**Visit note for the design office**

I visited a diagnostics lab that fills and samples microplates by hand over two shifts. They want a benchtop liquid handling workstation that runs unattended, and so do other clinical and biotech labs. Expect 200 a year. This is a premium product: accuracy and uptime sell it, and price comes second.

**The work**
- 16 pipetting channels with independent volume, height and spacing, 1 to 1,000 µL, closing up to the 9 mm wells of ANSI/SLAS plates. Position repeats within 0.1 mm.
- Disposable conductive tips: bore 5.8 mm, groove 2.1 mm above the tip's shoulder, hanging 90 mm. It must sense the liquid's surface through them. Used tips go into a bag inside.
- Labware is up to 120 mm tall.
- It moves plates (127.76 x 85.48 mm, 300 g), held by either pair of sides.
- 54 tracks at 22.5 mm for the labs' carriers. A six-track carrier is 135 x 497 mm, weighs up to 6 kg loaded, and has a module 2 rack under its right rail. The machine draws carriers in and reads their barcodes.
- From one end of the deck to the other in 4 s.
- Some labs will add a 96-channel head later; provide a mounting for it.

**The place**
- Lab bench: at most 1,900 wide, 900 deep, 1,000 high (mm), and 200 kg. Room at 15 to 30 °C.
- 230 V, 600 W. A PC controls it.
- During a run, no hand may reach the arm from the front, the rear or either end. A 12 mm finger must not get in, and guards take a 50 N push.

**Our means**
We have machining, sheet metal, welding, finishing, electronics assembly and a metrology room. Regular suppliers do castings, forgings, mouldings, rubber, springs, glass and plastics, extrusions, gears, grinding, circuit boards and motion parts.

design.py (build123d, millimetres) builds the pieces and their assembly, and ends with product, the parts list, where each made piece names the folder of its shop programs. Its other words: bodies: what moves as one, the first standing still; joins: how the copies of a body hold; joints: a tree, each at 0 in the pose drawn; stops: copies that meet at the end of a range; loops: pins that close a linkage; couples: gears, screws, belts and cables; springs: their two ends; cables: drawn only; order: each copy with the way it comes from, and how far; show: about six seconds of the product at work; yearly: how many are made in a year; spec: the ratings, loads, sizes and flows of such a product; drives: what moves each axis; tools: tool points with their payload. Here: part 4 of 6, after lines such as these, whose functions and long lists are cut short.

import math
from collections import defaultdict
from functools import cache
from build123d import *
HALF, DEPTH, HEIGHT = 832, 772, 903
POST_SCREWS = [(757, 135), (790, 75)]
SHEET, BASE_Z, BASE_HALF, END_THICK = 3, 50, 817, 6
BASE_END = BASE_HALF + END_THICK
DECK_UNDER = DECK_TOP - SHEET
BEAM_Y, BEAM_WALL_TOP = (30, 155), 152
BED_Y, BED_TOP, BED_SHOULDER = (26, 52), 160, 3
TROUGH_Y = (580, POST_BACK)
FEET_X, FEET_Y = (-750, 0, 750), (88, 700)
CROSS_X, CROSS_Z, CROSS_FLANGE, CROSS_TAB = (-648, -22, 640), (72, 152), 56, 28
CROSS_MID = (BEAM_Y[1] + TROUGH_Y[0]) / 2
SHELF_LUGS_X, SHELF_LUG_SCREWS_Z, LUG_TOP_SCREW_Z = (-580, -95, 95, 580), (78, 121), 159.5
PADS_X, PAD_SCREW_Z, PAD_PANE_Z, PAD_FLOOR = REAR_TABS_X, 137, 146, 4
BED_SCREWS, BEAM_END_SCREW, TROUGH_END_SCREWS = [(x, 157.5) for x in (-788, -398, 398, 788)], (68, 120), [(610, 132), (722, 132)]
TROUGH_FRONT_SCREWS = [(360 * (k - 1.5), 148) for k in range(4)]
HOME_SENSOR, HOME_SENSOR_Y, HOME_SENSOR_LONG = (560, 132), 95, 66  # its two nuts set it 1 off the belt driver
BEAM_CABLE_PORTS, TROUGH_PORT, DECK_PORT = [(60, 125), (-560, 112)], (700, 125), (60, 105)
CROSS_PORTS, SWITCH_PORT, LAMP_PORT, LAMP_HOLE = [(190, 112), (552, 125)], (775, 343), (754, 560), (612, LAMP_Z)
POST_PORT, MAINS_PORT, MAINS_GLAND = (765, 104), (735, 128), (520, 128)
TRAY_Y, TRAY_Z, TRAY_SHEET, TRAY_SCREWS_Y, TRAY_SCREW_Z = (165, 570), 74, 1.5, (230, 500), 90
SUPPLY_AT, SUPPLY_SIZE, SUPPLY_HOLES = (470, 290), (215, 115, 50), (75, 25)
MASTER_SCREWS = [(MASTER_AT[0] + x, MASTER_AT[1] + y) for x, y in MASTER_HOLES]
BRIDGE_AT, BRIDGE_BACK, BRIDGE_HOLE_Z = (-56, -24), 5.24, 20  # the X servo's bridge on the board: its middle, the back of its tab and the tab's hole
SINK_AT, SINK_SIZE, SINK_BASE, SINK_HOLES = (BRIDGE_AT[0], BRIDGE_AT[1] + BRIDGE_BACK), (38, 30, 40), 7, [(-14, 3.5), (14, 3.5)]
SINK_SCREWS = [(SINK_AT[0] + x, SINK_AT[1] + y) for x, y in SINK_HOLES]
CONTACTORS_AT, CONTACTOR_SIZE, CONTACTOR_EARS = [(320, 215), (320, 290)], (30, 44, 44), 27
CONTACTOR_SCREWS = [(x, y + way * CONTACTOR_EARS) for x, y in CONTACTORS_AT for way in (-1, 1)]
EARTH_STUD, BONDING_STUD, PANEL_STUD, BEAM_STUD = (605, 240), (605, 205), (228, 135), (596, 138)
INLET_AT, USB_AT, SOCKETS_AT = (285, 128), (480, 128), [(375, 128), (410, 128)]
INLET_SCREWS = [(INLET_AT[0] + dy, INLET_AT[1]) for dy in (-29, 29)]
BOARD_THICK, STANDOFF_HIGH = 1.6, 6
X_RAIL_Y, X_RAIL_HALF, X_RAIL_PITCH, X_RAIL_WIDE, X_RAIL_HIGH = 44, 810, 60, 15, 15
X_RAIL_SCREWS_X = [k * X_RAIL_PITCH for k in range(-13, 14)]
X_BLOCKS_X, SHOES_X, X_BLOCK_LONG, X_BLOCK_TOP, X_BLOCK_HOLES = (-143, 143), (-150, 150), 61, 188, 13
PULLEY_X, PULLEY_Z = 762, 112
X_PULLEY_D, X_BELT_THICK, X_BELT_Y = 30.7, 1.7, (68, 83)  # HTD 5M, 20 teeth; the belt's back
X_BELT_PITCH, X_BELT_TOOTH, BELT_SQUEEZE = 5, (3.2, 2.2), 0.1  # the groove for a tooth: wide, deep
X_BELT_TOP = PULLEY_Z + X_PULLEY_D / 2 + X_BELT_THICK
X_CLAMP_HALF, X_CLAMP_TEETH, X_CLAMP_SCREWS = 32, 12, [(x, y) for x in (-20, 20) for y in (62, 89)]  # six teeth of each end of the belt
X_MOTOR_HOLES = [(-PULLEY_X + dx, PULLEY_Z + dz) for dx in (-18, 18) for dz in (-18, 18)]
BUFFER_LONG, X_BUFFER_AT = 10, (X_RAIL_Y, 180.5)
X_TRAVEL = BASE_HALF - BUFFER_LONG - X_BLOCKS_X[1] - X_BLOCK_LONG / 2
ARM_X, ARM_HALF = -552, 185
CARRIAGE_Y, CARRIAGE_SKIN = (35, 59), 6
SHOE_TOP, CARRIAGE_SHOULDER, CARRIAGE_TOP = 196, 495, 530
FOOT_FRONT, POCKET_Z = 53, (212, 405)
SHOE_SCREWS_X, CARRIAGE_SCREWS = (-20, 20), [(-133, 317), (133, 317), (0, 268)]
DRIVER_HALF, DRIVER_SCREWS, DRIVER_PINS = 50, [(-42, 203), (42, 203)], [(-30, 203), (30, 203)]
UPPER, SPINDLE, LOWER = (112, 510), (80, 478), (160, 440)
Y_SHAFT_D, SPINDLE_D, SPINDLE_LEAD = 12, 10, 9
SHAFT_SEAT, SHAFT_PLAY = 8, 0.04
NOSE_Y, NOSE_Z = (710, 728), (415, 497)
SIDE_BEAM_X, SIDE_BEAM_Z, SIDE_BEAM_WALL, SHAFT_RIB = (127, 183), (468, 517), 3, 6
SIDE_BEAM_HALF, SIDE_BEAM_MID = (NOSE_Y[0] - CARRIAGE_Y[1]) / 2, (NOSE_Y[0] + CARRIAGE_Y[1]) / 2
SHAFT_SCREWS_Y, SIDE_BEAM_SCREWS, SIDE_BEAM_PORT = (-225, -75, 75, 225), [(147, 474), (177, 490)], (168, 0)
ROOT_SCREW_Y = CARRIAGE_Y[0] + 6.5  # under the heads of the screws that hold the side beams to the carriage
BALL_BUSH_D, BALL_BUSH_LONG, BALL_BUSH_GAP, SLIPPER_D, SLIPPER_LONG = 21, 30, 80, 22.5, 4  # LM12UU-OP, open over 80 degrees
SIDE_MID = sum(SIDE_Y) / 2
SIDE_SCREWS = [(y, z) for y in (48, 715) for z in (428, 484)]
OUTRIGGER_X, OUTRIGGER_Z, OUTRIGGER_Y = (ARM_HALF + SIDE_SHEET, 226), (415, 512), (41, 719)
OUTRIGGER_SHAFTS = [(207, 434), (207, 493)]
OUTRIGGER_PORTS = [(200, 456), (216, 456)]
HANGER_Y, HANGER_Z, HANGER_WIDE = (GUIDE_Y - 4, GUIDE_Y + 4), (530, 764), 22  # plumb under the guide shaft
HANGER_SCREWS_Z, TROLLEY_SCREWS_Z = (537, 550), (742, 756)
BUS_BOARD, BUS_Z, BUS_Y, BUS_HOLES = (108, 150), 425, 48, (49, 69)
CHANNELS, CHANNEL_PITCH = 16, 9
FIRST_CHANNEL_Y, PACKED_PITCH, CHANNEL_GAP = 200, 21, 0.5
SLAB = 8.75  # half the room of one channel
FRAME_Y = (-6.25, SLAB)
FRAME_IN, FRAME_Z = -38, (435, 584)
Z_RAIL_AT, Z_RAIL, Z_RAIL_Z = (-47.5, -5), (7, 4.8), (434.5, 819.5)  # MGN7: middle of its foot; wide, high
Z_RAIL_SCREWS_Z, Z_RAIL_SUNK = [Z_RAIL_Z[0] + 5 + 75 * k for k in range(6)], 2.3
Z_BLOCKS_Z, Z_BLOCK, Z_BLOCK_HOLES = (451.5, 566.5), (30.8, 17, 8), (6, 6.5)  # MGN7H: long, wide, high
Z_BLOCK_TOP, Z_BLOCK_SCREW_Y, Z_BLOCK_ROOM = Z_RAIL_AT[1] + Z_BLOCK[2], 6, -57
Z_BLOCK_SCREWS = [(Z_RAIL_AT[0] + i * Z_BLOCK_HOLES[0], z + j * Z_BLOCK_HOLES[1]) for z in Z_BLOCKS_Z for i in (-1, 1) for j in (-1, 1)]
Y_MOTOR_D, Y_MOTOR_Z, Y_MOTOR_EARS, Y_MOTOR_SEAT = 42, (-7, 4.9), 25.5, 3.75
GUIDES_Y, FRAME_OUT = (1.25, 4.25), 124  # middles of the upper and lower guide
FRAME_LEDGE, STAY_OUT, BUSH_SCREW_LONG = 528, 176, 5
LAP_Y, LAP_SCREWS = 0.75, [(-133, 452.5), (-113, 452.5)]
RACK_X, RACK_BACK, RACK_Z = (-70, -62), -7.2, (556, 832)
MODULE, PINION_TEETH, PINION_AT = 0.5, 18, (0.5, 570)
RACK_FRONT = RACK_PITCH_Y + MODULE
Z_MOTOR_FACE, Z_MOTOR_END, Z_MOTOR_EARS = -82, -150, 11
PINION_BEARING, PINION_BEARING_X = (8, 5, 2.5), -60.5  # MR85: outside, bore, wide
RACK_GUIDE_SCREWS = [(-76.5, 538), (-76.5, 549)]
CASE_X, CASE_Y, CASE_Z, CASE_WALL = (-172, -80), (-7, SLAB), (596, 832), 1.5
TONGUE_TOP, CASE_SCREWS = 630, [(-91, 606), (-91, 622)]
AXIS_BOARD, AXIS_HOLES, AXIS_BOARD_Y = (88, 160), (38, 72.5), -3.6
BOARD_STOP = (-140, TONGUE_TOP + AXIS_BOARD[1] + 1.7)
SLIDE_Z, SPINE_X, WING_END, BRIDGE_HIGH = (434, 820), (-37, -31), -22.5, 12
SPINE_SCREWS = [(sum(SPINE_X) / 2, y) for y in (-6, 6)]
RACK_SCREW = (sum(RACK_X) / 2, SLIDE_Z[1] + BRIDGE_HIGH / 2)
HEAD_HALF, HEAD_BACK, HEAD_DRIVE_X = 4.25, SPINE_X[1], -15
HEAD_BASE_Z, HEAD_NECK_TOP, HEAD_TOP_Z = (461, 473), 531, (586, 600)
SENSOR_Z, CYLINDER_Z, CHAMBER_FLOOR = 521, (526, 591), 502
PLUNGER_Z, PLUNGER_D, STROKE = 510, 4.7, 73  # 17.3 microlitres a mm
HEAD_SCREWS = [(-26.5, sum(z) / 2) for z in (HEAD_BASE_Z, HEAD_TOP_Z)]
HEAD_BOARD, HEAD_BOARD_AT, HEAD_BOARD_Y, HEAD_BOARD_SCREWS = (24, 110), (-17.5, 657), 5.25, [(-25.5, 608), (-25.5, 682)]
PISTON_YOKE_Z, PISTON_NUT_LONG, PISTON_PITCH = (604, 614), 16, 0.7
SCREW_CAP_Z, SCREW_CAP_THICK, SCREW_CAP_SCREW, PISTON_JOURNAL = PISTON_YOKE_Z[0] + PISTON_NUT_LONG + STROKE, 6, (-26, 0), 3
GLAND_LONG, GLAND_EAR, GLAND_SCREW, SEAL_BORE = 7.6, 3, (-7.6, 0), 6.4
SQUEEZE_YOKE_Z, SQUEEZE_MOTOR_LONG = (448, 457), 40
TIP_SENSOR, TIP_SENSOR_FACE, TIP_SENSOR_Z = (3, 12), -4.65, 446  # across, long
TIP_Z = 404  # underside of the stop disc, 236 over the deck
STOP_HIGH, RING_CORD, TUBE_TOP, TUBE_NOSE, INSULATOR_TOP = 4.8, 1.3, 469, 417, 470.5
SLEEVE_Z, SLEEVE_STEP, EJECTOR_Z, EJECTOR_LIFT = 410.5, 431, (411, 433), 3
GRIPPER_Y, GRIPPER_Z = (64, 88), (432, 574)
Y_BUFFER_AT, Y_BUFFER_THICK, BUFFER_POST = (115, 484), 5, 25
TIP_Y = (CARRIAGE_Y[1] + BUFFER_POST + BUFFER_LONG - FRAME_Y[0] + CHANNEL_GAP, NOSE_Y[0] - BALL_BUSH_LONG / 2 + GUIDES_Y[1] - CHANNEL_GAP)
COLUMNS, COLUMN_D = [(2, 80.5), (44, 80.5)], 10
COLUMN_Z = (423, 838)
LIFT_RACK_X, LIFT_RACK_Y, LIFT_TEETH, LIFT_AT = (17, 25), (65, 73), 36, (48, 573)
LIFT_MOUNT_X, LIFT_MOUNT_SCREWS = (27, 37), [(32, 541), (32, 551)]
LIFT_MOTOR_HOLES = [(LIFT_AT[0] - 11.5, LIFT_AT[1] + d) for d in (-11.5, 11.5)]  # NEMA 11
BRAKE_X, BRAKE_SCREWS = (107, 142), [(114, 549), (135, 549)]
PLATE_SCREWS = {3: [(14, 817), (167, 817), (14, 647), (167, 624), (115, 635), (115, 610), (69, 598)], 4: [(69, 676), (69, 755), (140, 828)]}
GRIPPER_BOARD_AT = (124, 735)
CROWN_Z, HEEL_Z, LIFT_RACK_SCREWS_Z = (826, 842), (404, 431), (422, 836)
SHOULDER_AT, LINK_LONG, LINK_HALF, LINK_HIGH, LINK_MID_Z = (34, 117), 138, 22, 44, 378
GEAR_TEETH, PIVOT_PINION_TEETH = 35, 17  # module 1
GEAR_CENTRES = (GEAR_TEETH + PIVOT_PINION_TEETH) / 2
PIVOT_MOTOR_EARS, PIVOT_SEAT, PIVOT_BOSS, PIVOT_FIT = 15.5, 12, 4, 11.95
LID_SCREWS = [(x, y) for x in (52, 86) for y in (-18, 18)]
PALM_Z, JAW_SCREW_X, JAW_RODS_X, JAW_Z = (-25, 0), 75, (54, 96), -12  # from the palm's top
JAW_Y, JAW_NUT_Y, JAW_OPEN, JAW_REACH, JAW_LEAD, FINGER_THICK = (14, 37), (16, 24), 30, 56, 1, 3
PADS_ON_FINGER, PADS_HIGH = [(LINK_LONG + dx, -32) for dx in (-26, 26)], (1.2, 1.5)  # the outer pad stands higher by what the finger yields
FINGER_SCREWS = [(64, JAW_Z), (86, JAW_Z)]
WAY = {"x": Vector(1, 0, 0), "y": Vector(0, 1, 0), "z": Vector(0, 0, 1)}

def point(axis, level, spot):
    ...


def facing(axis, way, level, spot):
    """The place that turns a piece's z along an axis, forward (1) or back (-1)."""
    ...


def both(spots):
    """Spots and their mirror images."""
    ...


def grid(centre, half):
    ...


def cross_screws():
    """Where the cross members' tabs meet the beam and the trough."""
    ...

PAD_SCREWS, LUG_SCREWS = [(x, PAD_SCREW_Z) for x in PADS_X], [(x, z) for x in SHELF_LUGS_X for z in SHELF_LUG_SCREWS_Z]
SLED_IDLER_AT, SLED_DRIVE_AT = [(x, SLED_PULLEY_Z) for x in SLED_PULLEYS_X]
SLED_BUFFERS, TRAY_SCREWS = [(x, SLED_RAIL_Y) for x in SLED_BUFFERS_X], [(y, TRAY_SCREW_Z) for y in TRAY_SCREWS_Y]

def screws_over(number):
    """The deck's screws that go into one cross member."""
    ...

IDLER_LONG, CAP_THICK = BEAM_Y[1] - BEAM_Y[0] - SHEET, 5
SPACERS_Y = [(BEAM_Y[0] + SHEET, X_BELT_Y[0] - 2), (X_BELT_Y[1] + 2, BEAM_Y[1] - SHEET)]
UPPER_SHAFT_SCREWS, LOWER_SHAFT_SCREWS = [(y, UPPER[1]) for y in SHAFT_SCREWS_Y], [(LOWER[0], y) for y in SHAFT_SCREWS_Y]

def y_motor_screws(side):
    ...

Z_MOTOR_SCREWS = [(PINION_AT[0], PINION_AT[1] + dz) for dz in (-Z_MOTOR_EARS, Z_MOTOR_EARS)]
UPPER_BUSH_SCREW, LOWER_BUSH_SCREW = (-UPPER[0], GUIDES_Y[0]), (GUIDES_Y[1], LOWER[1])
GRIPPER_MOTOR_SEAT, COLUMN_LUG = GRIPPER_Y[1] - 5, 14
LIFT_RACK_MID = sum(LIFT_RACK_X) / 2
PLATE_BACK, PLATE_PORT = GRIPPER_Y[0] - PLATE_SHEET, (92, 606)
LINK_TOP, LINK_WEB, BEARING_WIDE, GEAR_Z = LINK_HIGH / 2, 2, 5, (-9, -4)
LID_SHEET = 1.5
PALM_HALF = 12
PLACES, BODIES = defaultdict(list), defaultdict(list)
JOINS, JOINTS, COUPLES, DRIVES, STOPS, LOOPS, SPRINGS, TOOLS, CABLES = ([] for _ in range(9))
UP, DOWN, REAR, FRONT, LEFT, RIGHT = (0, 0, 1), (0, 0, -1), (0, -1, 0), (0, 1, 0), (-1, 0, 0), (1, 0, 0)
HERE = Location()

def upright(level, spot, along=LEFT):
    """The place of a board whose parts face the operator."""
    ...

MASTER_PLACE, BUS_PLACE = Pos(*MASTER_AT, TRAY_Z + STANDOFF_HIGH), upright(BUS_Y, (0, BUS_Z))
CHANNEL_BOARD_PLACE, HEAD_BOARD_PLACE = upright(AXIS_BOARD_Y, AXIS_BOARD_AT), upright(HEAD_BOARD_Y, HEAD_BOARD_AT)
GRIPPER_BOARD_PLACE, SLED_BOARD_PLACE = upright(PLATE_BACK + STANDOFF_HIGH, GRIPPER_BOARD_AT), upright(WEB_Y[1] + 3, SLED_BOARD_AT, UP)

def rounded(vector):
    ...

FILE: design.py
class Bench:
    """A sub-assembly: it places copies in its own coordinates, on a body, and notes the steps in their order."""

    def __init__(self, name, origin, body):
        self.name, self.origin, self.body, self.steps = name, origin, body, []

    def aside(self, name, place=HERE, body=None):
        return Bench(f"{self.name} {name}", self.origin * place, body or self.body)

    def within(self, place):
        """Other coordinates for the same steps."""
        other = self.aside("", place)
        other.steps = self.steps
        return other

    def at(self, spot):
        return rounded((self.origin * Pos(spot)).position)

    def way(self, direction):
        return rounded((self.origin * Pos(direction)).position - self.origin.position)

    def run(self, *spots, body=None):
        """Corners of a cable's route."""
        return [(body or self.body, self.at(spot)) for spot in spots]

    def copy(self, piece, place=HERE, body=None):
        PLACES[piece].append(self.origin * place)
        name = f"{piece}-{len(PLACES[piece])}"
        BODIES[body or self.body].append(name)
        return name

    def step(self, copies, way=UP, travel=100, path=None, **words):
        route = {"path": [self.way(p) for p in path]} if path else {} if words else {"from": self.way(way), "travel": travel}
        self.steps.append({"put": copies, **route, **words})

    def put(self, piece, *places, body=None, join=None, **route):
        copies = [self.copy(piece, place, body) for place in places or [HERE]]
        self.step(copies, **route)
        JOINS.extend([name, *join] for name in copies if join)
        return copies[0] if len(copies) == 1 else copies

    def unit(self, *parts, **route):
        """The parts (piece, place, body) of one bought unit, in one step."""
        copies = [self.copy(*part) for part in parts]
        self.step(copies, **route)
        return copies

    def screws(self, piece, axis, way, level, spots, body=None):
        """Screws whose heads bear at a level and look along the axis (1) or against it (-1)."""
        travel = float(piece.rpartition("x")[2]) + 10
        return self.put(piece, *[facing(axis, way, level, s) for s in spots], body=body, way=tuple(WAY[axis] * way), travel=travel)

    def clinch(self, host, size, axis, way, level, spots):
        """Self-clinching nuts on the face of a sheet at a level."""
        self.put(f"Clinch nut M{size}", *[facing(axis, way, level, s) for s in spots], way=tuple(WAY[axis] * way), travel=5, join=(host, "press"))

    def grommet(self, host, axis, way, level, spot, piece="Cable bush"):
        self.put(piece, facing(axis, way, level, spot), way=tuple(WAY[axis] * way), travel=15, join=(host, "snap"))

    def earth_stud(self, host, axis, way, level, spot, sheet=SHEET):
        """It is pressed in from the face at a level, and takes a nut on the other."""
        self.put("Earth stud", facing(axis, way, level, spot), way=tuple(WAY[axis] * -way), travel=15, join=(host, "press"))
        self.put("Nut M4", facing(axis, way, level + way * sheet, spot), way=tuple(WAY[axis] * way), travel=15)

    def mount(self, other, **route):
        self.steps.append({"group": other.name, "steps": other.steps})
        self.step(["@" + other.name], **route)

    def joint(self, name, kind, on, spot, axis, span=None, **words):
        """A joint that moves the body of the same name."""
        JOINTS.append({"name": name, "type": kind, "on": on, "moves": name, "at": self.at(spot), "axis": self.way(axis), **({"range": list(span)} if span else {}), **words})
        return name


def drive(joint, by, rated, peak, speed, brake=False):
    DRIVES.append({"joint": joint, "by": list(by), "rated": rated, "peak": peak, "speed": speed, "brake": brake})


def couple(follows, driver, ratio, between, **words):
    COUPLES.append({"follows": follows, "drive": driver, "ratio": round(ratio, 6), "between": list(between), **words})


def stop(joint, value, *between):
    STOPS.append({"joint": joint, "at": value, "between": list(between)})


NUMBERS = range(1, CHANNELS + 1)


def closed_up(number, end):
    """How far a channel moves to stand at 9 mm pitch with the others, at the rear (0) or the front (1) of the arm."""
    return TIP_Y[end] + (number - 1 - end * (len(NUMBERS) - 1)) * CHANNEL_PITCH - FIRST_CHANNEL_Y - (number - 1) * PACKED_PITCH


def y_drive(bench, number, side, level, span, speed):
    """A hollow-shaft stepper whose rotor is the nut on one of the arm's fixed spindles. Its neighbours make way for it."""
    name, spot = bench.body, (side * SPINDLE[0], SPINDLE[1])
    others = {f"channel {k}": closed_up(k, k > number) for k in NUMBERS if k != number}
    bench.joint(name, "slide", "arm", point("y", level, spot), tuple(Vector(FRONT) * bench.way(FRONT)[1]), span, after=others)
    nut = bench.joint(name + " nut", "hinge", name, point("y", level, spot), tuple(Vector(FRONT) * bench.way(FRONT)[1]))
    place = facing("y", 1, level, spot)
    motor = bench.unit(("Y motor", place), ("Y nut", place, nut), way=FRONT, travel=30)
    bench.screws("Cap screw M3x6", "y", 1, level + 2, y_motor_screws(side))
    drive(name, motor, 18, 25, speed)  # 55 mN m on a lead of 9, at 65 %
    couple(nut, name, 360 / SPINDLE_LEAD, (motor[1], "Spindle-1" if bench.at(point("y", level, spot))[0] < ARM_X else "Spindle-2"), starts=3)


def build_head(channel, number):
    """Cylinder, piston and tip coupling on the Z slide."""
    head = channel.aside("head", body=f"head {number}")
    tip, beside = Pos(0, 0, TIP_Z), (HEAD_DRIVE_X, 0)
    squeeze = head.joint(f"squeeze {number}", "slide", head.body, (0, 0, SLEEVE_STEP), UP, (-1, 0.5))
    ejector = head.joint(f"ejector {number}", "slide", squeeze, (0, 0, SLEEVE_STEP), UP, (0, EJECTOR_LIFT))
    piston = head.joint(f"piston {number}", "slide", head.body, (0, 0, HEAD_TOP_Z[1]), UP, (-1, STROKE))
    screw = head.joint(f"piston screw {number}", "hinge", head.body, (*beside, HEAD_TOP_Z[0]), UP)

    base = head.put("Head base")
    insulator = head.put("Insulator", Pos(0, 0, HEAD_BASE_Z[0]), way=DOWN, travel=15, join=(base, "glue"))
    head.put("Pipette tube", tip, way=DOWN, travel=20, join=(insulator, "glue"))
    place = facing("z", -1, HEAD_BASE_Z[1], beside)
    actuator = head.unit(("Squeeze motor", place), ("Squeeze rod", place, squeeze), travel=70)
    drive(squeeze, actuator, 70, 85, 5)  # the ring takes 40 N, the ejector's spring 4 and the sleeve's friction 10
    yoke = head.put("Squeeze yoke", Pos(0, 0, SQUEEZE_YOKE_Z[0]), body=squeeze, way=DOWN, travel=60, join=(actuator[1], "glue"))
    coupling = head.aside("sleeve", body=squeeze)
    JOINS.append([coupling.put("Squeeze sleeve", tip), yoke, "glue"])
    coupling.put("Ejector", tip, body=ejector, travel=55)
    spring = coupling.put("Ejector spring", Pos(0, 0, EJECTOR_Z[1]), travel=30)
    SPRINGS.append({"copy": spring, "from": [ejector, head.at((0, 0, EJECTOR_Z[1]))], "to": [squeeze, head.at((0, 0, SQUEEZE_YOKE_Z[0]))]})
    head.mount(coupling, way=DOWN, travel=60)
    head.put("Tip sensor", facing("x", -1, TIP_SENSOR_FACE, (0, TIP_SENSOR_Z)), body=squeeze, way=LEFT, travel=20, join=(yoke, "glue"))
    head.put("Tip O-ring", Pos(0, 0, TIP_Z + STOP_HIGH + RING_CORD / 2), way=DOWN, travel=15)  # 60 Shore; slack until the sleeve comes down 0.9 and squeezes it by 38 %
    head.put("Stop disc", tip, way=DOWN, travel=15)
    head.put("Pressure sensor", facing("x", 1, -6, (0, SENSOR_Z)), way=LEFT, travel=35, join=(base, "glue"))  # thread sealant
    cylinder = head.put("Cylinder", Pos(0, 0, CYLINDER_Z[0]), travel=15, join=(base, "glue"))

    upper = head.aside("top")
    top = upper.put("Head top")
    place = facing("z", 1, HEAD_TOP_Z[0], beside)
    motor = upper.unit(("Piston motor", place), ("Piston screw", place, screw), way=DOWN, travel=120)
    upper.put("Piston seal", Pos(0, 0, CYLINDER_Z[1] + 0.5), travel=120)
    upper.put("Gland", Pos(0, 0, HEAD_TOP_Z[1]), travel=120)
    upper.screws("Sunk screw M3x8", "z", 1, HEAD_TOP_Z[1] + GLAND_EAR, [GLAND_SCREW])
    head.mount(upper, travel=50)
    JOINS.append([cylinder, top, "glue"])
    plunger = head.aside("piston", body=piston)
    bridle = plunger.put("Piston yoke", Pos(0, 0, PISTON_YOKE_Z[0]))
    plunger.put("Plunger", Pos(0, 0, PLUNGER_Z), way=DOWN, travel=20, join=(bridle, "press"))
    nut = plunger.put("Piston nut", Pos(*beside, PISTON_YOKE_Z[0]), travel=20, join=(bridle, "glue"))
    head.mount(plunger, travel=200)
    stop(piston, STROKE, nut, head.put("Screw cap", Pos(0, 0, SCREW_CAP_Z), travel=15))
    head.screws("Button screw M3x12", "z", 1, SCREW_CAP_Z + SCREW_CAP_THICK, [SCREW_CAP_SCREW])
    drive(piston, motor, 20, 45, 29)  # 9 mN m after the gear, at 26 %
    couple(screw, piston, -360 / PISTON_PITCH, (motor[1], nut))

    head.put("Head board", HEAD_BOARD_PLACE, way=FRONT, travel=20)
    head.screws("Button screw M3x8", "y", 1, HEAD_BOARD_Y + BOARD_THICK, HEAD_BOARD_SCREWS)
    head.put("Slide", way=REAR, travel=25)
    head.screws("Sunk screw M3x12", "y", -1, -SLAB, HEAD_SCREWS)
    middle, bed = Z_RAIL_AT
    blocks = head.unit(("Z rail", upright(bed, (middle, 0), UP)), *[("Z block", upright(bed, (middle, z), UP), channel.body) for z in Z_BLOCKS_Z], way=FRONT, travel=25)[1:]
    covered, *free = [facing("y", 1, bed + Z_RAIL[1] - Z_RAIL_SUNK, (middle, z)) for z in Z_RAIL_SCREWS_Z]
    head.put("Cap screw M2x6", *free, way=FRONT, travel=20)
    head.put("Cap screw M2x6", covered, path=[(0, 20, 0)], aside={blocks[0]: [0, 0, Z_BLOCK[0]]})
    TOOLS.append({"on": f"Stop disc-{number}", "at": head.at((0, 0, TIP_Z)), "payload_kg": 0.002})
    return head


def channel_bench(number):
    """Channels hang on alternate sides of the arm, so that tips close to 9 mm."""
    return Bench(f"channel {number}", Pos(ARM_X, FIRST_CHANNEL_Y + (number - 1) * PACKED_PITCH, 0) * Rot(0, 0, 0 if number % 2 else 180), f"channel {number}")

def build_channel(number, rear_buffer):
    """A ball bush is longer than a channel is thick, so the neighbours on a side have theirs on different shafts. Bush and slipper are bonded on a gauge,
    with the set screw drawn until the bush has no play."""
    channel = channel_bench(number)
    kind, upper, lower = ("B", "Slipper", "Ball bush") if (number - 1) // 2 % 2 else ("A", "Ball bush", "Slipper")
    frame = channel.put(f"Channel frame {kind}")
    channel.put(upper, facing("y", 1, GUIDES_Y[0], (-UPPER[0], UPPER[1])) * Rot(0, 0, 180), way=FRONT, travel=35, join=(frame, "glue"))
    span = (closed_up(number, 0) - CHANNEL_GAP, closed_up(number, 1) + CHANNEL_GAP)
    y_drive(channel, number, -1, Y_MOTOR_SEAT, span, 250)
    base = f"Head base-{number}"
    stay = channel.put(f"Channel stay {kind}", way=FRONT, travel=20)
    channel.screws("Button screw M3x12", "y", -1, FRAME_Y[0], LAP_SCREWS)
    guide = channel.put(lower, facing("y", 1, GUIDES_Y[1], (-LOWER[0], LOWER[1])) * Rot(0, 0, -90), way=FRONT, travel=35, join=(stay, "glue"))
    if kind == "A":
        channel.screws("Set screw M3x5", "z", 1, UPPER[1] + BALL_BUSH_D / 2 + BUSH_SCREW_LONG, [UPPER_BUSH_SCREW])
    else:
        channel.screws("Set screw M3x5", "x", -1, -LOWER[0] - BALL_BUSH_D / 2 - BUSH_SCREW_LONG, [LOWER_BUSH_SCREW])
    stop(channel.body, span[0], *((base, f"Head base-{number - 1}") if number > 1 else (frame, rear_buffer)))
    stop(channel.body, span[1], *((base, f"Head base-{number + 1}") if number < len(NUMBERS) else (guide, "End block-1")))

    lift = channel.joint(f"head {number}", "slide", channel.body, (*Z_RAIL_AT, PINION_AT[1]), UP, (FRAME_Z[1] - SLIDE_Z[1], FRAME_Z[0] - SLIDE_Z[0]), after={"arm": -ARM_X})
    turn = channel.joint(f"pinion {number}", "hinge", channel.body, point("x", Z_MOTOR_FACE, PINION_AT), RIGHT)
    place = facing("x", 1, PINION_BEARING_X, PINION_AT)
    outer, inner = channel.unit(("Pinion bearing outer ring", place), ("Pinion bearing inner ring", place, turn), way=LEFT, travel=35)
    geared = channel.aside("z drive")
    place = facing("x", 1, Z_MOTOR_FACE, PINION_AT)
    motor = geared.unit(("Z motor", place), ("Z motor shaft", place, turn), ("Z brake", facing("x", 1, Z_MOTOR_END, PINION_AT)))[:2]
    pinion = geared.put("Z pinion", facing("x", 1, RACK_X[0], PINION_AT), body=turn, way=RIGHT, travel=20, join=(motor[1], "glue"))
    channel.mount(geared, way=LEFT, travel=120)
    JOINS.extend([[outer, frame, "glue"], [inner, pinion, "glue"]])
    channel.screws("Cap screw M2x6", "x", -1, Z_MOTOR_FACE - 2, Z_MOTOR_SCREWS)
    case = channel.put("Board case", travel=45)
    channel.screws("Button screw M3x8", "y", -1, CASE_Y[0], CASE_SCREWS)
    channel.put("Axis board", CHANNEL_BOARD_PLACE, travel=210)
    channel.put("Board pin", facing("y", -1, SLAB, BOARD_STOP), way=REAR, travel=25, join=(case, "press"))

    channel.mount(build_head(channel, number), way=REAR, travel=30)
    channel.screws("Cap screw M2x5", "y", 1, Z_BLOCK_SCREW_Y, Z_BLOCK_SCREWS)
    foot = channel.put("Slide foot", body=lift, way=DOWN, travel=35)
    channel.screws("Cap screw M3x20", "z", -1, SLIDE_Z[0] - BRIDGE_HIGH, SPINE_SCREWS, lift)
    bridge = channel.put("Slide bridge", body=lift, travel=25)
    channel.screws("Cap screw M3x20", "z", 1, SLIDE_Z[1] + BRIDGE_HIGH, SPINE_SCREWS, lift)
    rack = channel.put("Z rack", body=lift, way=REAR, travel=20)
    channel.screws("Cap screw M3x12", "y", 1, RACK_FRONT + 8.5, [RACK_SCREW], lift)
    channel.put("Rack guide", way=REAR, travel=15)  # greased; it only keeps the rack in mesh
    channel.screws("Sunk screw M3x8", "y", -1, -SLAB, RACK_GUIDE_SCREWS)
    drive(lift, motor, 40, 54, 125, brake=True)  # 0.19 N m on a radius of 4.5; the driver limits the peak
    couple(turn, lift, -360 / (math.pi * MODULE * PINION_TEETH), (pinion, rack))
    stop(lift, FRAME_Z[1] - SLIDE_Z[1], bridge, frame)
    stop(lift, FRAME_Z[0] - SLIDE_Z[0], foot, frame)
    return channel


def build_side_beam(arm, turn):
    """The shafts are bedded in epoxy on a jig that holds them straight and parallel, and screwed."""
    side, start = arm.aside(f"side beam {turn}", Pos(0, SIDE_BEAM_MID, 0) * Rot(0, 0, turn)), -SIDE_BEAM_HALF - SHAFT_SEAT
    beam = side.put("Side beam")
    side.put("Y shaft", facing("y", 1, start, UPPER), way=LEFT, travel=20, join=(beam, "glue"))
    side.put("Y shaft", facing("y", 1, start, LOWER) * Rot(0, 0, -90), way=DOWN, travel=20, join=(beam, "glue"))
    side.put("Cap screw M3x16", *[facing("x", 1, SIDE_BEAM_X[0] + SIDE_BEAM_WALL, s) for s in UPPER_SHAFT_SCREWS], way=RIGHT, travel=80)
    side.put("Cap screw M3x30", *[facing("z", 1, SIDE_BEAM_Z[0] + SIDE_BEAM_WALL, s) for s in LOWER_SHAFT_SCREWS], travel=90)
    side.grommet(beam, "z", 1, SIDE_BEAM_Z[1], SIDE_BEAM_PORT)
    return side


def build_arm():
    arm = Bench("arm", Pos(ARM_X, 0, 0), "arm")
    arm.put("Carriage")
    arm.screws("Button screw M3x6", "y", -1, CARRIAGE_Y[0], CARRIAGE_SCREWS)  # the cable clips under them are not drawn
    arm.put("Shoe", *[Pos(x, X_RAIL_Y, X_BLOCK_TOP) * Rot(0, 0, 180 * (x < 0)) for x in SHOES_X], way=DOWN, travel=30)
    arm.screws("Sunk screw M5x16", "z", -1, X_BLOCK_TOP, [(x + dx, X_RAIL_Y) for x in SHOES_X for dx in SHOE_SCREWS_X])
    arm.put("Driver pin", *[facing("y", 1, FOOT_FRONT - 8, s) for s in DRIVER_PINS], way=FRONT, travel=20, join=("Carriage-1", "press"))
    arm.put("Belt driver", way=FRONT, travel=20)
    arm.screws("Cap screw M4x12", "y", 1, FOOT_FRONT + 4, DRIVER_SCREWS)
    arm.put("Bus board", BUS_PLACE, way=FRONT, travel=70)
    arm.screws("Button screw M3x8", "y", 1, BUS_Y + BOARD_THICK, grid((0, BUS_Z), BUS_HOLES))
    arm.put("Y buffer", facing("y", -1, CARRIAGE_Y[1], Y_BUFFER_AT), way=FRONT, travel=20, join=("Carriage-1", "glue"))
    post = arm.within(facing("y", 1, CARRIAGE_Y[1], both([Y_BUFFER_AT])[0]))
    post.put("Buffer post", travel=20)
    rear_buffer = post.put("Buffer", Pos(0, 0, BUFFER_POST), travel=20)
    for turn in (0, 180):
        arm.mount(build_side_beam(arm, turn), way=FRONT, travel=60)
    arm.screws("Cap screw M4x25", "y", -1, ROOT_SCREW_Y, both(SIDE_BEAM_SCREWS))
    arm.mount(build_gripper(arm), way=FRONT, travel=700)
    for number in NUMBERS:
        arm.mount(build_channel(number, rear_buffer), way=FRONT, travel=NOSE_Y[1] + 20 - FIRST_CHANNEL_Y - (number - 1) * PACKED_PITCH)
    arm.put("End block", way=FRONT, travel=20)
    arm.screws("Cap screw M4x20", "y", 1, NOSE_Y[1] - 4.5, both(SIDE_BEAM_SCREWS))
    arm.put("Arm side", Pos(-ARM_HALF, SIDE_MID, 0) * Rot(0, 0, 180), way=LEFT, travel=20)
    arm.screws("Button screw M4x10", "x", -1, -OUTRIGGER_X[0], SIDE_SCREWS)
    arm.put("Arm side", Pos(ARM_HALF, SIDE_MID, 0), way=RIGHT, travel=20)
    arm.put("Outrigger", way=RIGHT, travel=20)
    arm.screws("Button screw M4x14", "x", 1, OUTRIGGER_X[0] + 4, SIDE_SCREWS)
    arm.put("Outrigger end", Pos(0, OUTRIGGER_Y[0] - 4, 0), way=REAR, travel=20)
    arm.screws("Button screw M4x12", "y", -1, OUTRIGGER_Y[0] - 4, OUTRIGGER_PORTS)
    arm.put("Outrigger shaft", *[facing("y", 1, OUTRIGGER_Y[0], s) for s in OUTRIGGER_SHAFTS], way=RIGHT, travel=40)
    arm.put("Outrigger end", Pos(0, OUTRIGGER_Y[1], 0), way=FRONT, travel=20)
    arm.screws("Button screw M4x12", "y", 1, OUTRIGGER_Y[1] + 4, OUTRIGGER_PORTS)
    for way, level in zip((-1, 1), OUTRIGGER_Y):
        arm.put("Brass washer", *[facing("y", way, level + way * 4, s) for s in OUTRIGGER_SHAFTS], way=(0, way, 0), travel=15)
        arm.screws("Button screw M6x16", "y", way, level + way * 6, OUTRIGGER_SHAFTS)
    arm.put("Spindle", *[facing("y", 1, CARRIAGE_Y[1], s) for s in both([SPINDLE])], way=FRONT, travel=700)
    arm.put("Brass washer", *[facing("y", 1, NOSE_Y[1] - 5, s) for s in both([SPINDLE])], way=FRONT, travel=20)
    arm.put("Nut M6", *[facing("y", 1, NOSE_Y[1] - 3, s) for s in both([SPINDLE])], way=FRONT, travel=20)
    arm.put("Hanger", Pos(UPPER[0], 0, 0), way=FRONT, travel=20)
    arm.screws("Sunk screw M5x16", "y", 1, HANGER_Y[1], [(UPPER[0], z) for z in HANGER_SCREWS_Z])
    return arm


def build_pivot(half, name, held):
    """One joint of the link: bearings, gear motor and pinion."""
    for level, way in ((LINK_TOP - BEARING_WIDE, UP), (-LINK_WEB, DOWN)):
        outer, _ = half.unit(("Bearing outer ring", Pos(0, 0, level)), ("Bearing inner ring", Pos(0, 0, level), held), way=way, travel=35)
        JOINS.append([outer, "Link-1", "press"])
        if way == UP:
            half.put("Pivot spacer", body=held, way=DOWN, travel=50)
    rotor = half.joint(name + " rotor", "hinge", half.body, (GEAR_CENTRES, 0, 0), UP)
    place = facing("z", -1, LINK_WEB, (GEAR_CENTRES, 0))
    motor = half.unit(("Pivot motor", place), ("Pivot motor shaft", place, rotor), travel=45)
    half.screws("Cap screw M3x5", "z", 1, LINK_WEB + 1.5, [(GEAR_CENTRES, y) for y in (-PIVOT_MOTOR_EARS, PIVOT_MOTOR_EARS)])
    drive(name, motor, 1, 1.6, 90)  # 0.55 N m through 17 and 35 teeth
    return half.put("Pivot pinion", Pos(GEAR_CENTRES, 0, 0), body=rotor, way=DOWN, travel=25, join=(motor[1], "glue"))


def close_pivot(half, name, held, pivot, pinion):
    """The gear and its nut go onto the pivot, and the lid over them."""
    wheel = half.put("Pivot gear", body=held, way=DOWN, travel=25, join=(pivot, "press"))
    half.put("Pivot nut", Pos(0, 0, GEAR_Z[0] - 6), body=held, way=DOWN, travel=20, join=(pivot, "glue"))  # threadlocker
    couple(name + " rotor", name, GEAR_TEETH / PIVOT_PINION_TEETH, (pinion, wheel))
    lid = half.within(OTHER_END)
    lid.put("Link lid", Pos(0, 0, LINK_TOP), path=[(0, 0, 0.3), (200, 0, 0)])
    lid.screws("Button screw M3x6", "z", 1, LINK_TOP + LID_SHEET, LID_SCREWS)


OTHER_END = Pos(LINK_LONG, 0, 0) * Rot(0, 180, 0)
GRIPPER_OUT = 90  # clear of the carriage, so that it can unfold
STOWED = {"shoulder": -180, "wrist": -90}


def build_hand(link):
    """Palm and jaws, folded back under the link."""
    hand = link.aside("hand", Pos(LINK_LONG, 0, -LINK_TOP - PIVOT_BOSS) * Rot(0, 0, 180), "wrist")
    palm = hand.put("Palm")
    pivot = hand.put("Pivot", Pos(0, 0, LINK_TOP + PIVOT_BOSS) * Rot(0, 180, 0), way=DOWN, travel=75, join=(palm, "press"))
    hand.put("Jaw rod", *[facing("y", 1, -JAW_REACH, (x, JAW_Z)) for x in JAW_RODS_X], way=FRONT, travel=80, join=(palm, "glue"))
    axis = (JAW_SCREW_X, JAW_Z)
    screw = hand.joint("jaw screw", "hinge", "wrist", point("y", 0, axis), FRONT)
    motor = hand.unit(("Jaw motor", facing("y", 1, -PALM_HALF, axis)), ("Jaw screw", facing("y", 1, -JAW_REACH, axis), screw), way=FRONT, travel=80)
    JOINS.append([motor[0], palm, "glue"])
    nuts = []
    for side, name, nut in ((1, "jaws", "Right-hand nut"), (-1, "second jaw", "Left-hand nut")):
        hand.joint(name, "slide", "wrist", point("y", side * JAW_Y[0], axis), (0, side, 0), (PALM_HALF - JAW_Y[0], JAW_OPEN), after={"gripper": GRIPPER_OUT})
        jaw = hand.aside(name, body=name)
        block = jaw.put("Jaw", Pos(0, 0, JAW_Z) * Rot(90 - 90 * side, 0, 0))
        nuts.append(jaw.put(nut, facing("y", side, side * JAW_NUT_Y[0], axis), way=(0, side, 0), travel=30, join=(block, "press")))
        finger = jaw.put("Finger", Pos(0, side * JAW_Y[1] - FINGER_THICK * (side < 0), 0), way=(0, side, 0), travel=10)
        jaw.screws("Button screw M3x10", "y", side, side * (JAW_Y[1] + FINGER_THICK), FINGER_SCREWS)
        for piece, spot in zip(("Finger pad", "Outer finger pad"), PADS_ON_FINGER):
            jaw.put(piece, facing("y", side, side * JAW_Y[1], spot), way=(0, -side, 0), travel=40, join=(finger, "glue"))
        hand.mount(jaw, way=(0, side, 0), travel=55)
        collar = hand.put("Jaw stop", facing("y", -side, side * JAW_REACH, axis), body=screw, way=(0, side, 0), travel=15, join=(motor[1], "clamp"))
        stop(name, PALM_HALF - JAW_Y[0], block, palm)
        stop(name, JAW_OPEN, nuts[-1], collar)
    drive("jaws", motor, 15, 30, 10)  # at the pads, after the jaws' friction on their rods; the screw's lead angle of 4 degrees locks itself
    couple(screw, "jaws", -360 / JAW_LEAD, (motor[1], nuts[0]))
    couple("second jaw", screw, -JAW_LEAD / 360, (nuts[1], motor[1]), left=True)
    TOOLS.append({"on": palm, "at": hand.at((LINK_LONG, 0, PADS_ON_FINGER[0][1])), "payload_kg": 0.3})
    return hand, pivot


def build_gripper(arm):
    """For pipetting it is stowed at the same stop, with the link swung out beside the channels (STOWED)."""
    gripper = Bench("gripper", arm.origin, "gripper")
    back, front = GRIPPER_Y
    frame = gripper.put("Gripper carriage")
    gripper.put("Ball bush", *[facing("y", 1, (back + front) / 2 - 1, s) * Rot(0, 0, turn) for s, turn in ((UPPER, 0), (LOWER, -90))], way=FRONT, travel=40, join=(frame, "glue"))
    gripper.put("Column bush", *[Pos(*c, GRIPPER_Z[0]) for c in COLUMNS], way=DOWN, travel=25, join=(frame, "press"))
    gripper.put("Column bush", *[Pos(*c, GRIPPER_Z[1] - 12) for c in COLUMNS], travel=25, join=(frame, "press"))
    span = (CARRIAGE_Y[1] + Y_BUFFER_THICK - back, FIRST_CHANNEL_Y + PACKED_PITCH + closed_up(2, 1) - SLAB - BUFFER_LONG - front)
    y_drive(gripper, 0, 1, GRIPPER_MOTOR_SEAT, span, 200)
    stop(gripper.body, span[0], frame, "Y buffer-1")
    stop(gripper.body, span[1], gripper.put("Buffer", facing("y", 1, front, Y_BUFFER_AT), way=FRONT, travel=20), "Channel frame A-2")

    # The range is that between the stops. Over the deck the controller ends it at 146, where the fingers come down on it.
    lift = gripper.joint("gripper lift", "slide", "gripper", (*COLUMNS[1], LIFT_AT[1]), UP, (GRIPPER_Z[1] - CROWN_Z[0], GRIPPER_Z[0] - HEEL_Z[1]), after={"arm": -ARM_X, "gripper": GRIPPER_OUT})
    column = gripper.aside("column", body=lift)
    heel = column.put("Heel")
    column.put("Column", *[Pos(*c, COLUMN_Z[0]) for c in COLUMNS], travel=20)
    column.screws("Cap screw M5x16", "z", -1, HEEL_Z[0] + 11, COLUMNS)
    link = column.aside("link", Pos(*SHOULDER_AT, LINK_MID_Z) * Rot(0, 0, 180), "shoulder")
    upper = column.put("Pivot", Pos(*SHOULDER_AT, LINK_MID_Z), travel=75, join=(heel, "press"))
    link.joint("shoulder", "hinge", lift, (0, 0, 0), UP, (-180, 0), after={"gripper": GRIPPER_OUT})
    link.joint("wrist", "hinge", "shoulder", (LINK_LONG, 0, 0), UP, (-270, 0), after={"gripper": GRIPPER_OUT})
    link.put("Link")
    pinions = [build_pivot(link, "shoulder", lift), build_pivot(link.within(OTHER_END), "wrist", "wrist")]
    column.mount(link, way=DOWN, travel=60)
    link.steps = column.steps
    close_pivot(link, "shoulder", lift, upper, pinions[0])
    hand, lower = build_hand(link)
    link.mount(hand, way=DOWN, travel=60)
    close_pivot(link.within(OTHER_END), "wrist", "wrist", lower, pinions[1])
    gripper.mount(column, way=DOWN, travel=430)
    crown = gripper.put("Crown", body=lift, travel=20)
    gripper.screws("Cap screw M5x12", "z", 1, CROWN_Z[1], COLUMNS, lift)
    rack = gripper.put("Lift rack", body=lift, way=REAR, travel=30)
    gripper.screws("Cap screw M4x16", "y", 1, front - 4.5, [(LIFT_RACK_MID, z) for z in LIFT_RACK_SCREWS_Z], lift)

    back_wall = gripper.aside("plate")
    plate = back_wall.put("Gripper plate")
    spots = grid(GRIPPER_BOARD_AT, AXIS_HOLES)
    back_wall.put("Standoff", *[facing("y", 1, PLATE_BACK, s) for s in spots], way=REAR, travel=15, join=(plate, "press"))
    for size, piece in ((3, "Button screw M3x5"), (4, "Button screw M4x6")):  # the cable clips under them are not drawn
        back_wall.screws(piece, "y", -1, PLATE_BACK, PLATE_SCREWS[size])
    back_wall.put("Axis board", GRIPPER_BOARD_PLACE, way=FRONT, travel=30)
    back_wall.screws("Button screw M3x6", "y", 1, PLATE_BACK + STANDOFF_HIGH + BOARD_THICK, spots)
    gripper.mount(back_wall, way=REAR, travel=35)
    turn = gripper.joint("lift pinion", "hinge", "gripper", point("x", LIFT_RACK_MID, LIFT_AT), RIGHT)
    geared = gripper.aside("lift drive")
    geared.put("Lift mount")
    place = facing("x", -1, LIFT_MOUNT_X[1], LIFT_AT)
    motor = geared.unit(("Lift motor", place), ("Lift motor shaft", place, turn), way=RIGHT, travel=35)
    geared.screws("Cap screw M2.5x12", "x", -1, LIFT_MOUNT_X[0] + 3, LIFT_MOTOR_HOLES)
    pinion = geared.put("Lift pinion", facing("x", 1, LIFT_RACK_X[0], LIFT_AT), body=turn, way=LEFT, travel=20, join=(motor[1], "glue"))
    gripper.mount(geared, way=REAR, travel=30)
    gripper.screws("Cap screw M4x40", "y", -1, PLATE_BACK - 31, LIFT_MOUNT_SCREWS)
    gripper.put("Lift brake", way=RIGHT, travel=80)  # on the motor's rear shaft, which is drawn in one with the gear's output
    gripper.screws("Button screw M4x14", "y", -1, PLATE_BACK - 5, BRAKE_SCREWS)
    drive(lift, motor, 40, 60, 100, brake=True)  # 1.1 N m on a radius of 18
    couple(turn, lift, 360 / (math.pi * LIFT_TEETH), (pinion, rack))
    stop(lift, GRIPPER_Z[1] - CROWN_Z[0], crown, frame)
    stop(lift, GRIPPER_Z[0] - HEEL_Z[1], heel, frame)
    return gripper


def weldment(base, name, shell, ends, feet_y, nuts, *more):
    """A folded beam with its pressed nuts, end plates and levelling feet."""
    beam = base.aside(name)
    folded_part = beam.put(shell)
    for row in nuts:
        beam.clinch(folded_part, *row)
    beam.earth_stud(folded_part, "y", *((1, BEAM_Y[1] - SHEET) if feet_y < CROSS_MID else (-1, TROUGH_Y[0] + SHEET)), BEAM_STUD)
    for piece, way, travel in more:
        beam.put(piece, way=way, travel=travel, join=(folded_part, "weld"))
    beam.put(ends, Pos(-BASE_END, 0, 0), way=LEFT, travel=20, join=(folded_part, "weld"))
    beam.put(ends, Pos(BASE_HALF, 0, 0), way=RIGHT, travel=20, join=(folded_part, "weld"))
    legs = beam.aside("feet")
    for x in FEET_X:
        leg = legs.aside(f"at {x}", Pos(x, feet_y, 0))
        leg.put("Foot")
        leg.put("Nut M10", Pos(0, 0, BASE_Z - 8.4), travel=35)
        beam.mount(leg, way=DOWN, travel=30)
    beam.put("Nut M10", *[Pos(x, feet_y, BASE_Z + SHEET) for x in FEET_X], path=[(0, 0, 25), (0, -30 * (feet_y > CROSS_MID), 0), (0, 0, 125)])
    return beam


def build_base(base):
    nuts = [(4, "y", 1, BEAM_Y[0] + SHEET, PAD_SCREWS), (5, "y", -1, BEAM_Y[1] - SHEET, cross_screws())]
    base.mount(weldment(base, "rear beam", "Rear beam", "Beam end", FEET_Y[0], nuts, ("Belt guard", UP, 120), ("Rail bed", UP, 20), ("Motor plate", FRONT, 20)))
    JOINS.append(["Rail bed-1", "Belt guard-1", "weld"])
    for number, piece in enumerate(("Waste cross member", "Cross member", "Connector panel")):
        member = base.aside(piece.lower())
        sheet = member.put(piece, Pos(CROSS_X[number], CROSS_MID, 0) * Rot(0, 0, 180 * (number == 2)))
        member.clinch(sheet, 4, "z", -1, DECK_UNDER - SHEET, screws_over(number))
        if number == 2:
            member.earth_stud(sheet, "x", -1, CROSS_X[2], PANEL_STUD)
        base.mount(member, way=FRONT, travel=80)
    base.screws("Cap screw M5x8", "y", 1, BEAM_Y[1] + SHEET, cross_screws())
    back, front = TROUGH_Y
    nuts = [(5, "y", 1, back + SHEET, cross_screws()), (5, "y", -1, back, [SLED_IDLER_AT]), (5, "y", -1, front - SHEET, both(POST_SCREWS)), (4, "y", -1, front - SHEET, LUG_SCREWS), (4, "z", -1, BASE_Z, SLED_BUFFERS)]
    base.mount(weldment(base, "trough", "Front trough", "Trough end", FEET_Y[1], nuts), way=FRONT, travel=80)
    base.screws("Cap screw M5x8", "y", -1, TROUGH_Y[0] - SHEET, cross_screws())
    for spot in BEAM_CABLE_PORTS:
        base.grommet("Rear beam-1", "y", 1, BEAM_Y[1], spot)
    base.grommet("Cross member-1", "x", -1, CROSS_X[1], CROSS_PORTS[0])
    base.grommet("Connector panel-1", "x", 1, CROSS_X[2], CROSS_PORTS[1])
    for spot in (TROUGH_PORT, MAINS_PORT):
        base.grommet("Front trough-1", "y", -1, back, spot)
    base.put("Pane pad", *[Pos(x, BEAM_Y[0], PAD_SCREW_Z) for x in PADS_X], way=REAR, travel=20)
    base.put("Button screw M4x10", *[facing("y", -1, BEAM_Y[0] - PAD_FLOOR, s) for s in PAD_SCREWS], way=REAR, travel=50)
    base.put("Shelf lug", *[Pos(x, TROUGH_Y[1], 0) for x in SHELF_LUGS_X], way=FRONT, travel=20)
    base.screws("Button screw M4x14", "y", 1, front + 8, LUG_SCREWS)
    base.screws("Button screw M3x5", "y", 1, front + 20, [(x, LUG_TOP_SCREW_Z) for x in SHELF_LUGS_X])  # the shelf bears on their heads
    base.screws("Button screw M3x5", "y", 1, front, TROUGH_FRONT_SCREWS)
    base.screws("Button screw M4x6", "y", -1, BED_Y[0], BED_SCREWS)
    for side in (-1, 1):  # for a deck extension
        base.screws("Button screw M4x6", "x", side, side * BASE_END, [BEAM_END_SCREW, *TROUGH_END_SCREWS])


def build_supply(base):
    shelf, floor = base.aside("tray"), TRAY_Z + TRAY_SHEET
    tray = shelf.put("Tray")
    spots = MASTER_SCREWS
    shelf.put("Standoff", *[Pos(*s, TRAY_Z) for s in spots], way=DOWN, travel=15, join=(tray, "press"))
    for way, x in ((1, CROSS_X[1]), (-1, CROSS_X[2])):
        shelf.clinch(tray, 3, "x", way, x + way * (SHEET + TRAY_SHEET), TRAY_SCREWS)
    for spot in (EARTH_STUD, BONDING_STUD):
        shelf.earth_stud(tray, "z", 1, TRAY_Z, spot, TRAY_SHEET)
    shelf.put("Supply", Pos(*SUPPLY_AT, floor), travel=40)
    shelf.screws("Button screw M4x6", "z", -1, TRAY_Z, grid(SUPPLY_AT, SUPPLY_HOLES))
    shelf.clinch(tray, 4, "z", -1, TRAY_Z, CONTACTOR_SCREWS)
    shelf.put("Contactor", *[Pos(*s, floor) for s in CONTACTORS_AT], travel=40)
    shelf.screws("Button screw M4x10", "z", 1, floor + 4, CONTACTOR_SCREWS)
    master, place = shelf.aside("master", MASTER_PLACE), Pos(*SINK_AT, BOARD_THICK)
    board = master.put("Master board")
    master.put("Heat sink", place, travel=10)
    master.screws("Button screw M3x8", "z", -1, 0, SINK_SCREWS)
    master.put("Servo bridge", place, travel=45, join=(board, "solder"))  # with thermal paste behind its tab, which is at ground
    master.within(place).screws("Button screw M3x8", "y", -1, -1.6, [(0, BRIDGE_HOLE_Z)])
    shelf.mount(master, travel=60)
    shelf.screws("Button screw M3x6", "z", 1, TRAY_Z + STANDOFF_HIGH + BOARD_THICK, spots)
    base.mount(shelf, way=DOWN, travel=80)
    for way, x in ((-1, CROSS_X[1]), (1, CROSS_X[2])):
        base.screws("Button screw M3x6", "x", way, x, TRAY_SCREWS)
    for piece, spots in (("Mains inlet", [INLET_AT]), ("Accessory socket", SOCKETS_AT), ("USB socket", [USB_AT]), ("Mains gland", [MAINS_GLAND])):
        base.put(piece, *[facing("x", 1, CROSS_X[2], s) for s in spots], way=RIGHT, travel=220)
    base.screws("Button screw M3x6", "x", 1, CROSS_X[2] + 2.5, INLET_SCREWS)
    for piece, spots in (("Socket nut", SOCKETS_AT), ("USB nut", [USB_AT]), ("Gland nut", [MAINS_GLAND])):
        base.put(piece, *[facing("x", -1, CROSS_X[2] - SHEET, s) for s in spots], path=[(-75, 0, 0), (0, -10, 0), (0, 0, 60)])

def build_x_drive(base):
    """A belt in the rear beam pulls the arm along its rail."""
    inner, drive_at, idler_at = BEAM_Y[1] - SHEET, (-PULLEY_X, PULLEY_Z), (PULLEY_X, PULLEY_Z)
    turn = base.joint("x pulley", "hinge", "frame", point("y", X_BELT_Y[0], drive_at), FRONT)
    idle = base.joint("x idler", "hinge", "frame", point("y", X_BELT_Y[0], idler_at), FRONT)
    geared = base.aside("x drive")
    place = facing("y", -1, inner, drive_at)
    motor = geared.unit(("X motor", place), ("X motor shaft", place, turn))
    pulley = geared.put("X pulley", facing("y", 1, X_BELT_Y[0], drive_at), body=turn, way=REAR, travel=30, join=(motor[1], "glue"))
    base.mount(geared, travel=110)
    base.screws("Cap screw M5x16", "y", 1, BEAM_Y[1] + END_THICK, X_MOTOR_HOLES)
    base.put("Short spacer", facing("y", 1, SPACERS_Y[0][0], idler_at), path=[(0, 40, 0), (0, 0, 100)])
    base.put("Long spacer", facing("y", 1, SPACERS_Y[1][0], idler_at), travel=100)
    _, idler = base.unit(("X idler sleeve", facing("y", 1, SPACERS_Y[0][1], idler_at)), ("X idler", facing("y", 1, X_BELT_Y[0], idler_at), idle), travel=110)
    base.put("Idler axle", facing("y", 1, BEAM_Y[0], idler_at), way=REAR, travel=150)
    base.screws("Button screw M6x12", "y", 1, BEAM_Y[1], [idler_at])
    base.put("Axle cap", facing("y", -1, BEAM_Y[0], idler_at), way=REAR, travel=20)
    base.screws("Sunk screw M6x16", "y", -1, BEAM_Y[0] - CAP_THICK, [idler_at])
    belt = base.put("X belt", Pos(-PULLEY_X, X_BELT_Y[0], PULLEY_Z), in_place="threaded")
    sensor = base.aside("home sensor")
    sensor.put("Home sensor", facing("y", 1, HOME_SENSOR_Y, HOME_SENSOR))
    sensor.put("Sensor nut", facing("y", 1, BEAM_Y[1], HOME_SENSOR), way=FRONT, travel=15)
    base.mount(sensor, path=[(0, 115, 0), (0, 0, 100)])
    base.put("Sensor nut", facing("y", -1, inner, HOME_SENSOR), path=[(0, -58, 0), (0, 0, 60)])
    blocks = base.unit(("X rail", Pos(0, X_RAIL_Y, BED_TOP)), *[("X block", Pos(ARM_X + x, X_RAIL_Y, BED_TOP), "arm") for x in X_BLOCKS_X], travel=50)[1:]
    covered = [x for x in X_RAIL_SCREWS_X if any(abs(x - ARM_X - b) < 35 for b in X_BLOCKS_X)]
    for row, words in (([x for x in X_RAIL_SCREWS_X if x not in covered], {}), (covered, {"aside": {block: [X_RAIL_PITCH, 0, 0] for block in blocks}})):
        base.put("Cap screw M4x16", *[Pos(x, X_RAIL_Y, BED_TOP + X_RAIL_HIGH - 5.3) for x in row], path=[(0, 0, 40)], **words)
    span = (-X_TRAVEL - ARM_X, X_TRAVEL - ARM_X)
    for side, end, block in zip((-1, 1), span, blocks):
        stop("arm", end, block, base.put("Buffer", facing("x", -side, side * BASE_HALF, X_BUFFER_AT), way=(-side, 0, 0), travel=15))
    base.joint("arm", "slide", "frame", (ARM_X, X_RAIL_Y, X_BLOCK_TOP), RIGHT, span)
    clamp = base.put("Belt clamp", Pos(ARM_X, 0, X_BELT_TOP - X_BELT_THICK + BELT_SQUEEZE), body="arm", path=[(0, 0, -3), (0, 40, 0), (0, 0, 100)])
    base.mount(build_arm(), travel=200)
    for way in (-1, 1):
        spots = [(ARM_X + x + dx, X_RAIL_Y + way * X_BLOCK_HOLES) for x in X_BLOCKS_X for dx in (-X_BLOCK_HOLES, X_BLOCK_HOLES)]
        base.put("Cap screw M4x12", *[Pos(*s, SHOE_TOP) for s in spots], body="arm", path=[(0, 0, 15), (0, way * 12, 0), (0, 0, 50), (0, way * DEPTH, 0)])
    base.put("Cap screw M4x12", *[Pos(ARM_X + x, y, X_BELT_TOP + 5) for x, y in X_CLAMP_SCREWS], body="arm", path=[(0, 0, 100), (0, DEPTH, 0)])
    drive("arm", motor, 150, 300, 500)  # 0.3 N m at 3 A, 10:1 at 80 %, on a radius of 15.9
    couple(turn, "arm", 360 / (20 * X_BELT_PITCH), (pulley, clamp), belt=belt)
    COUPLES.append({"follows": idle, "drive": turn, "between": [idler, pulley], "belt": belt})
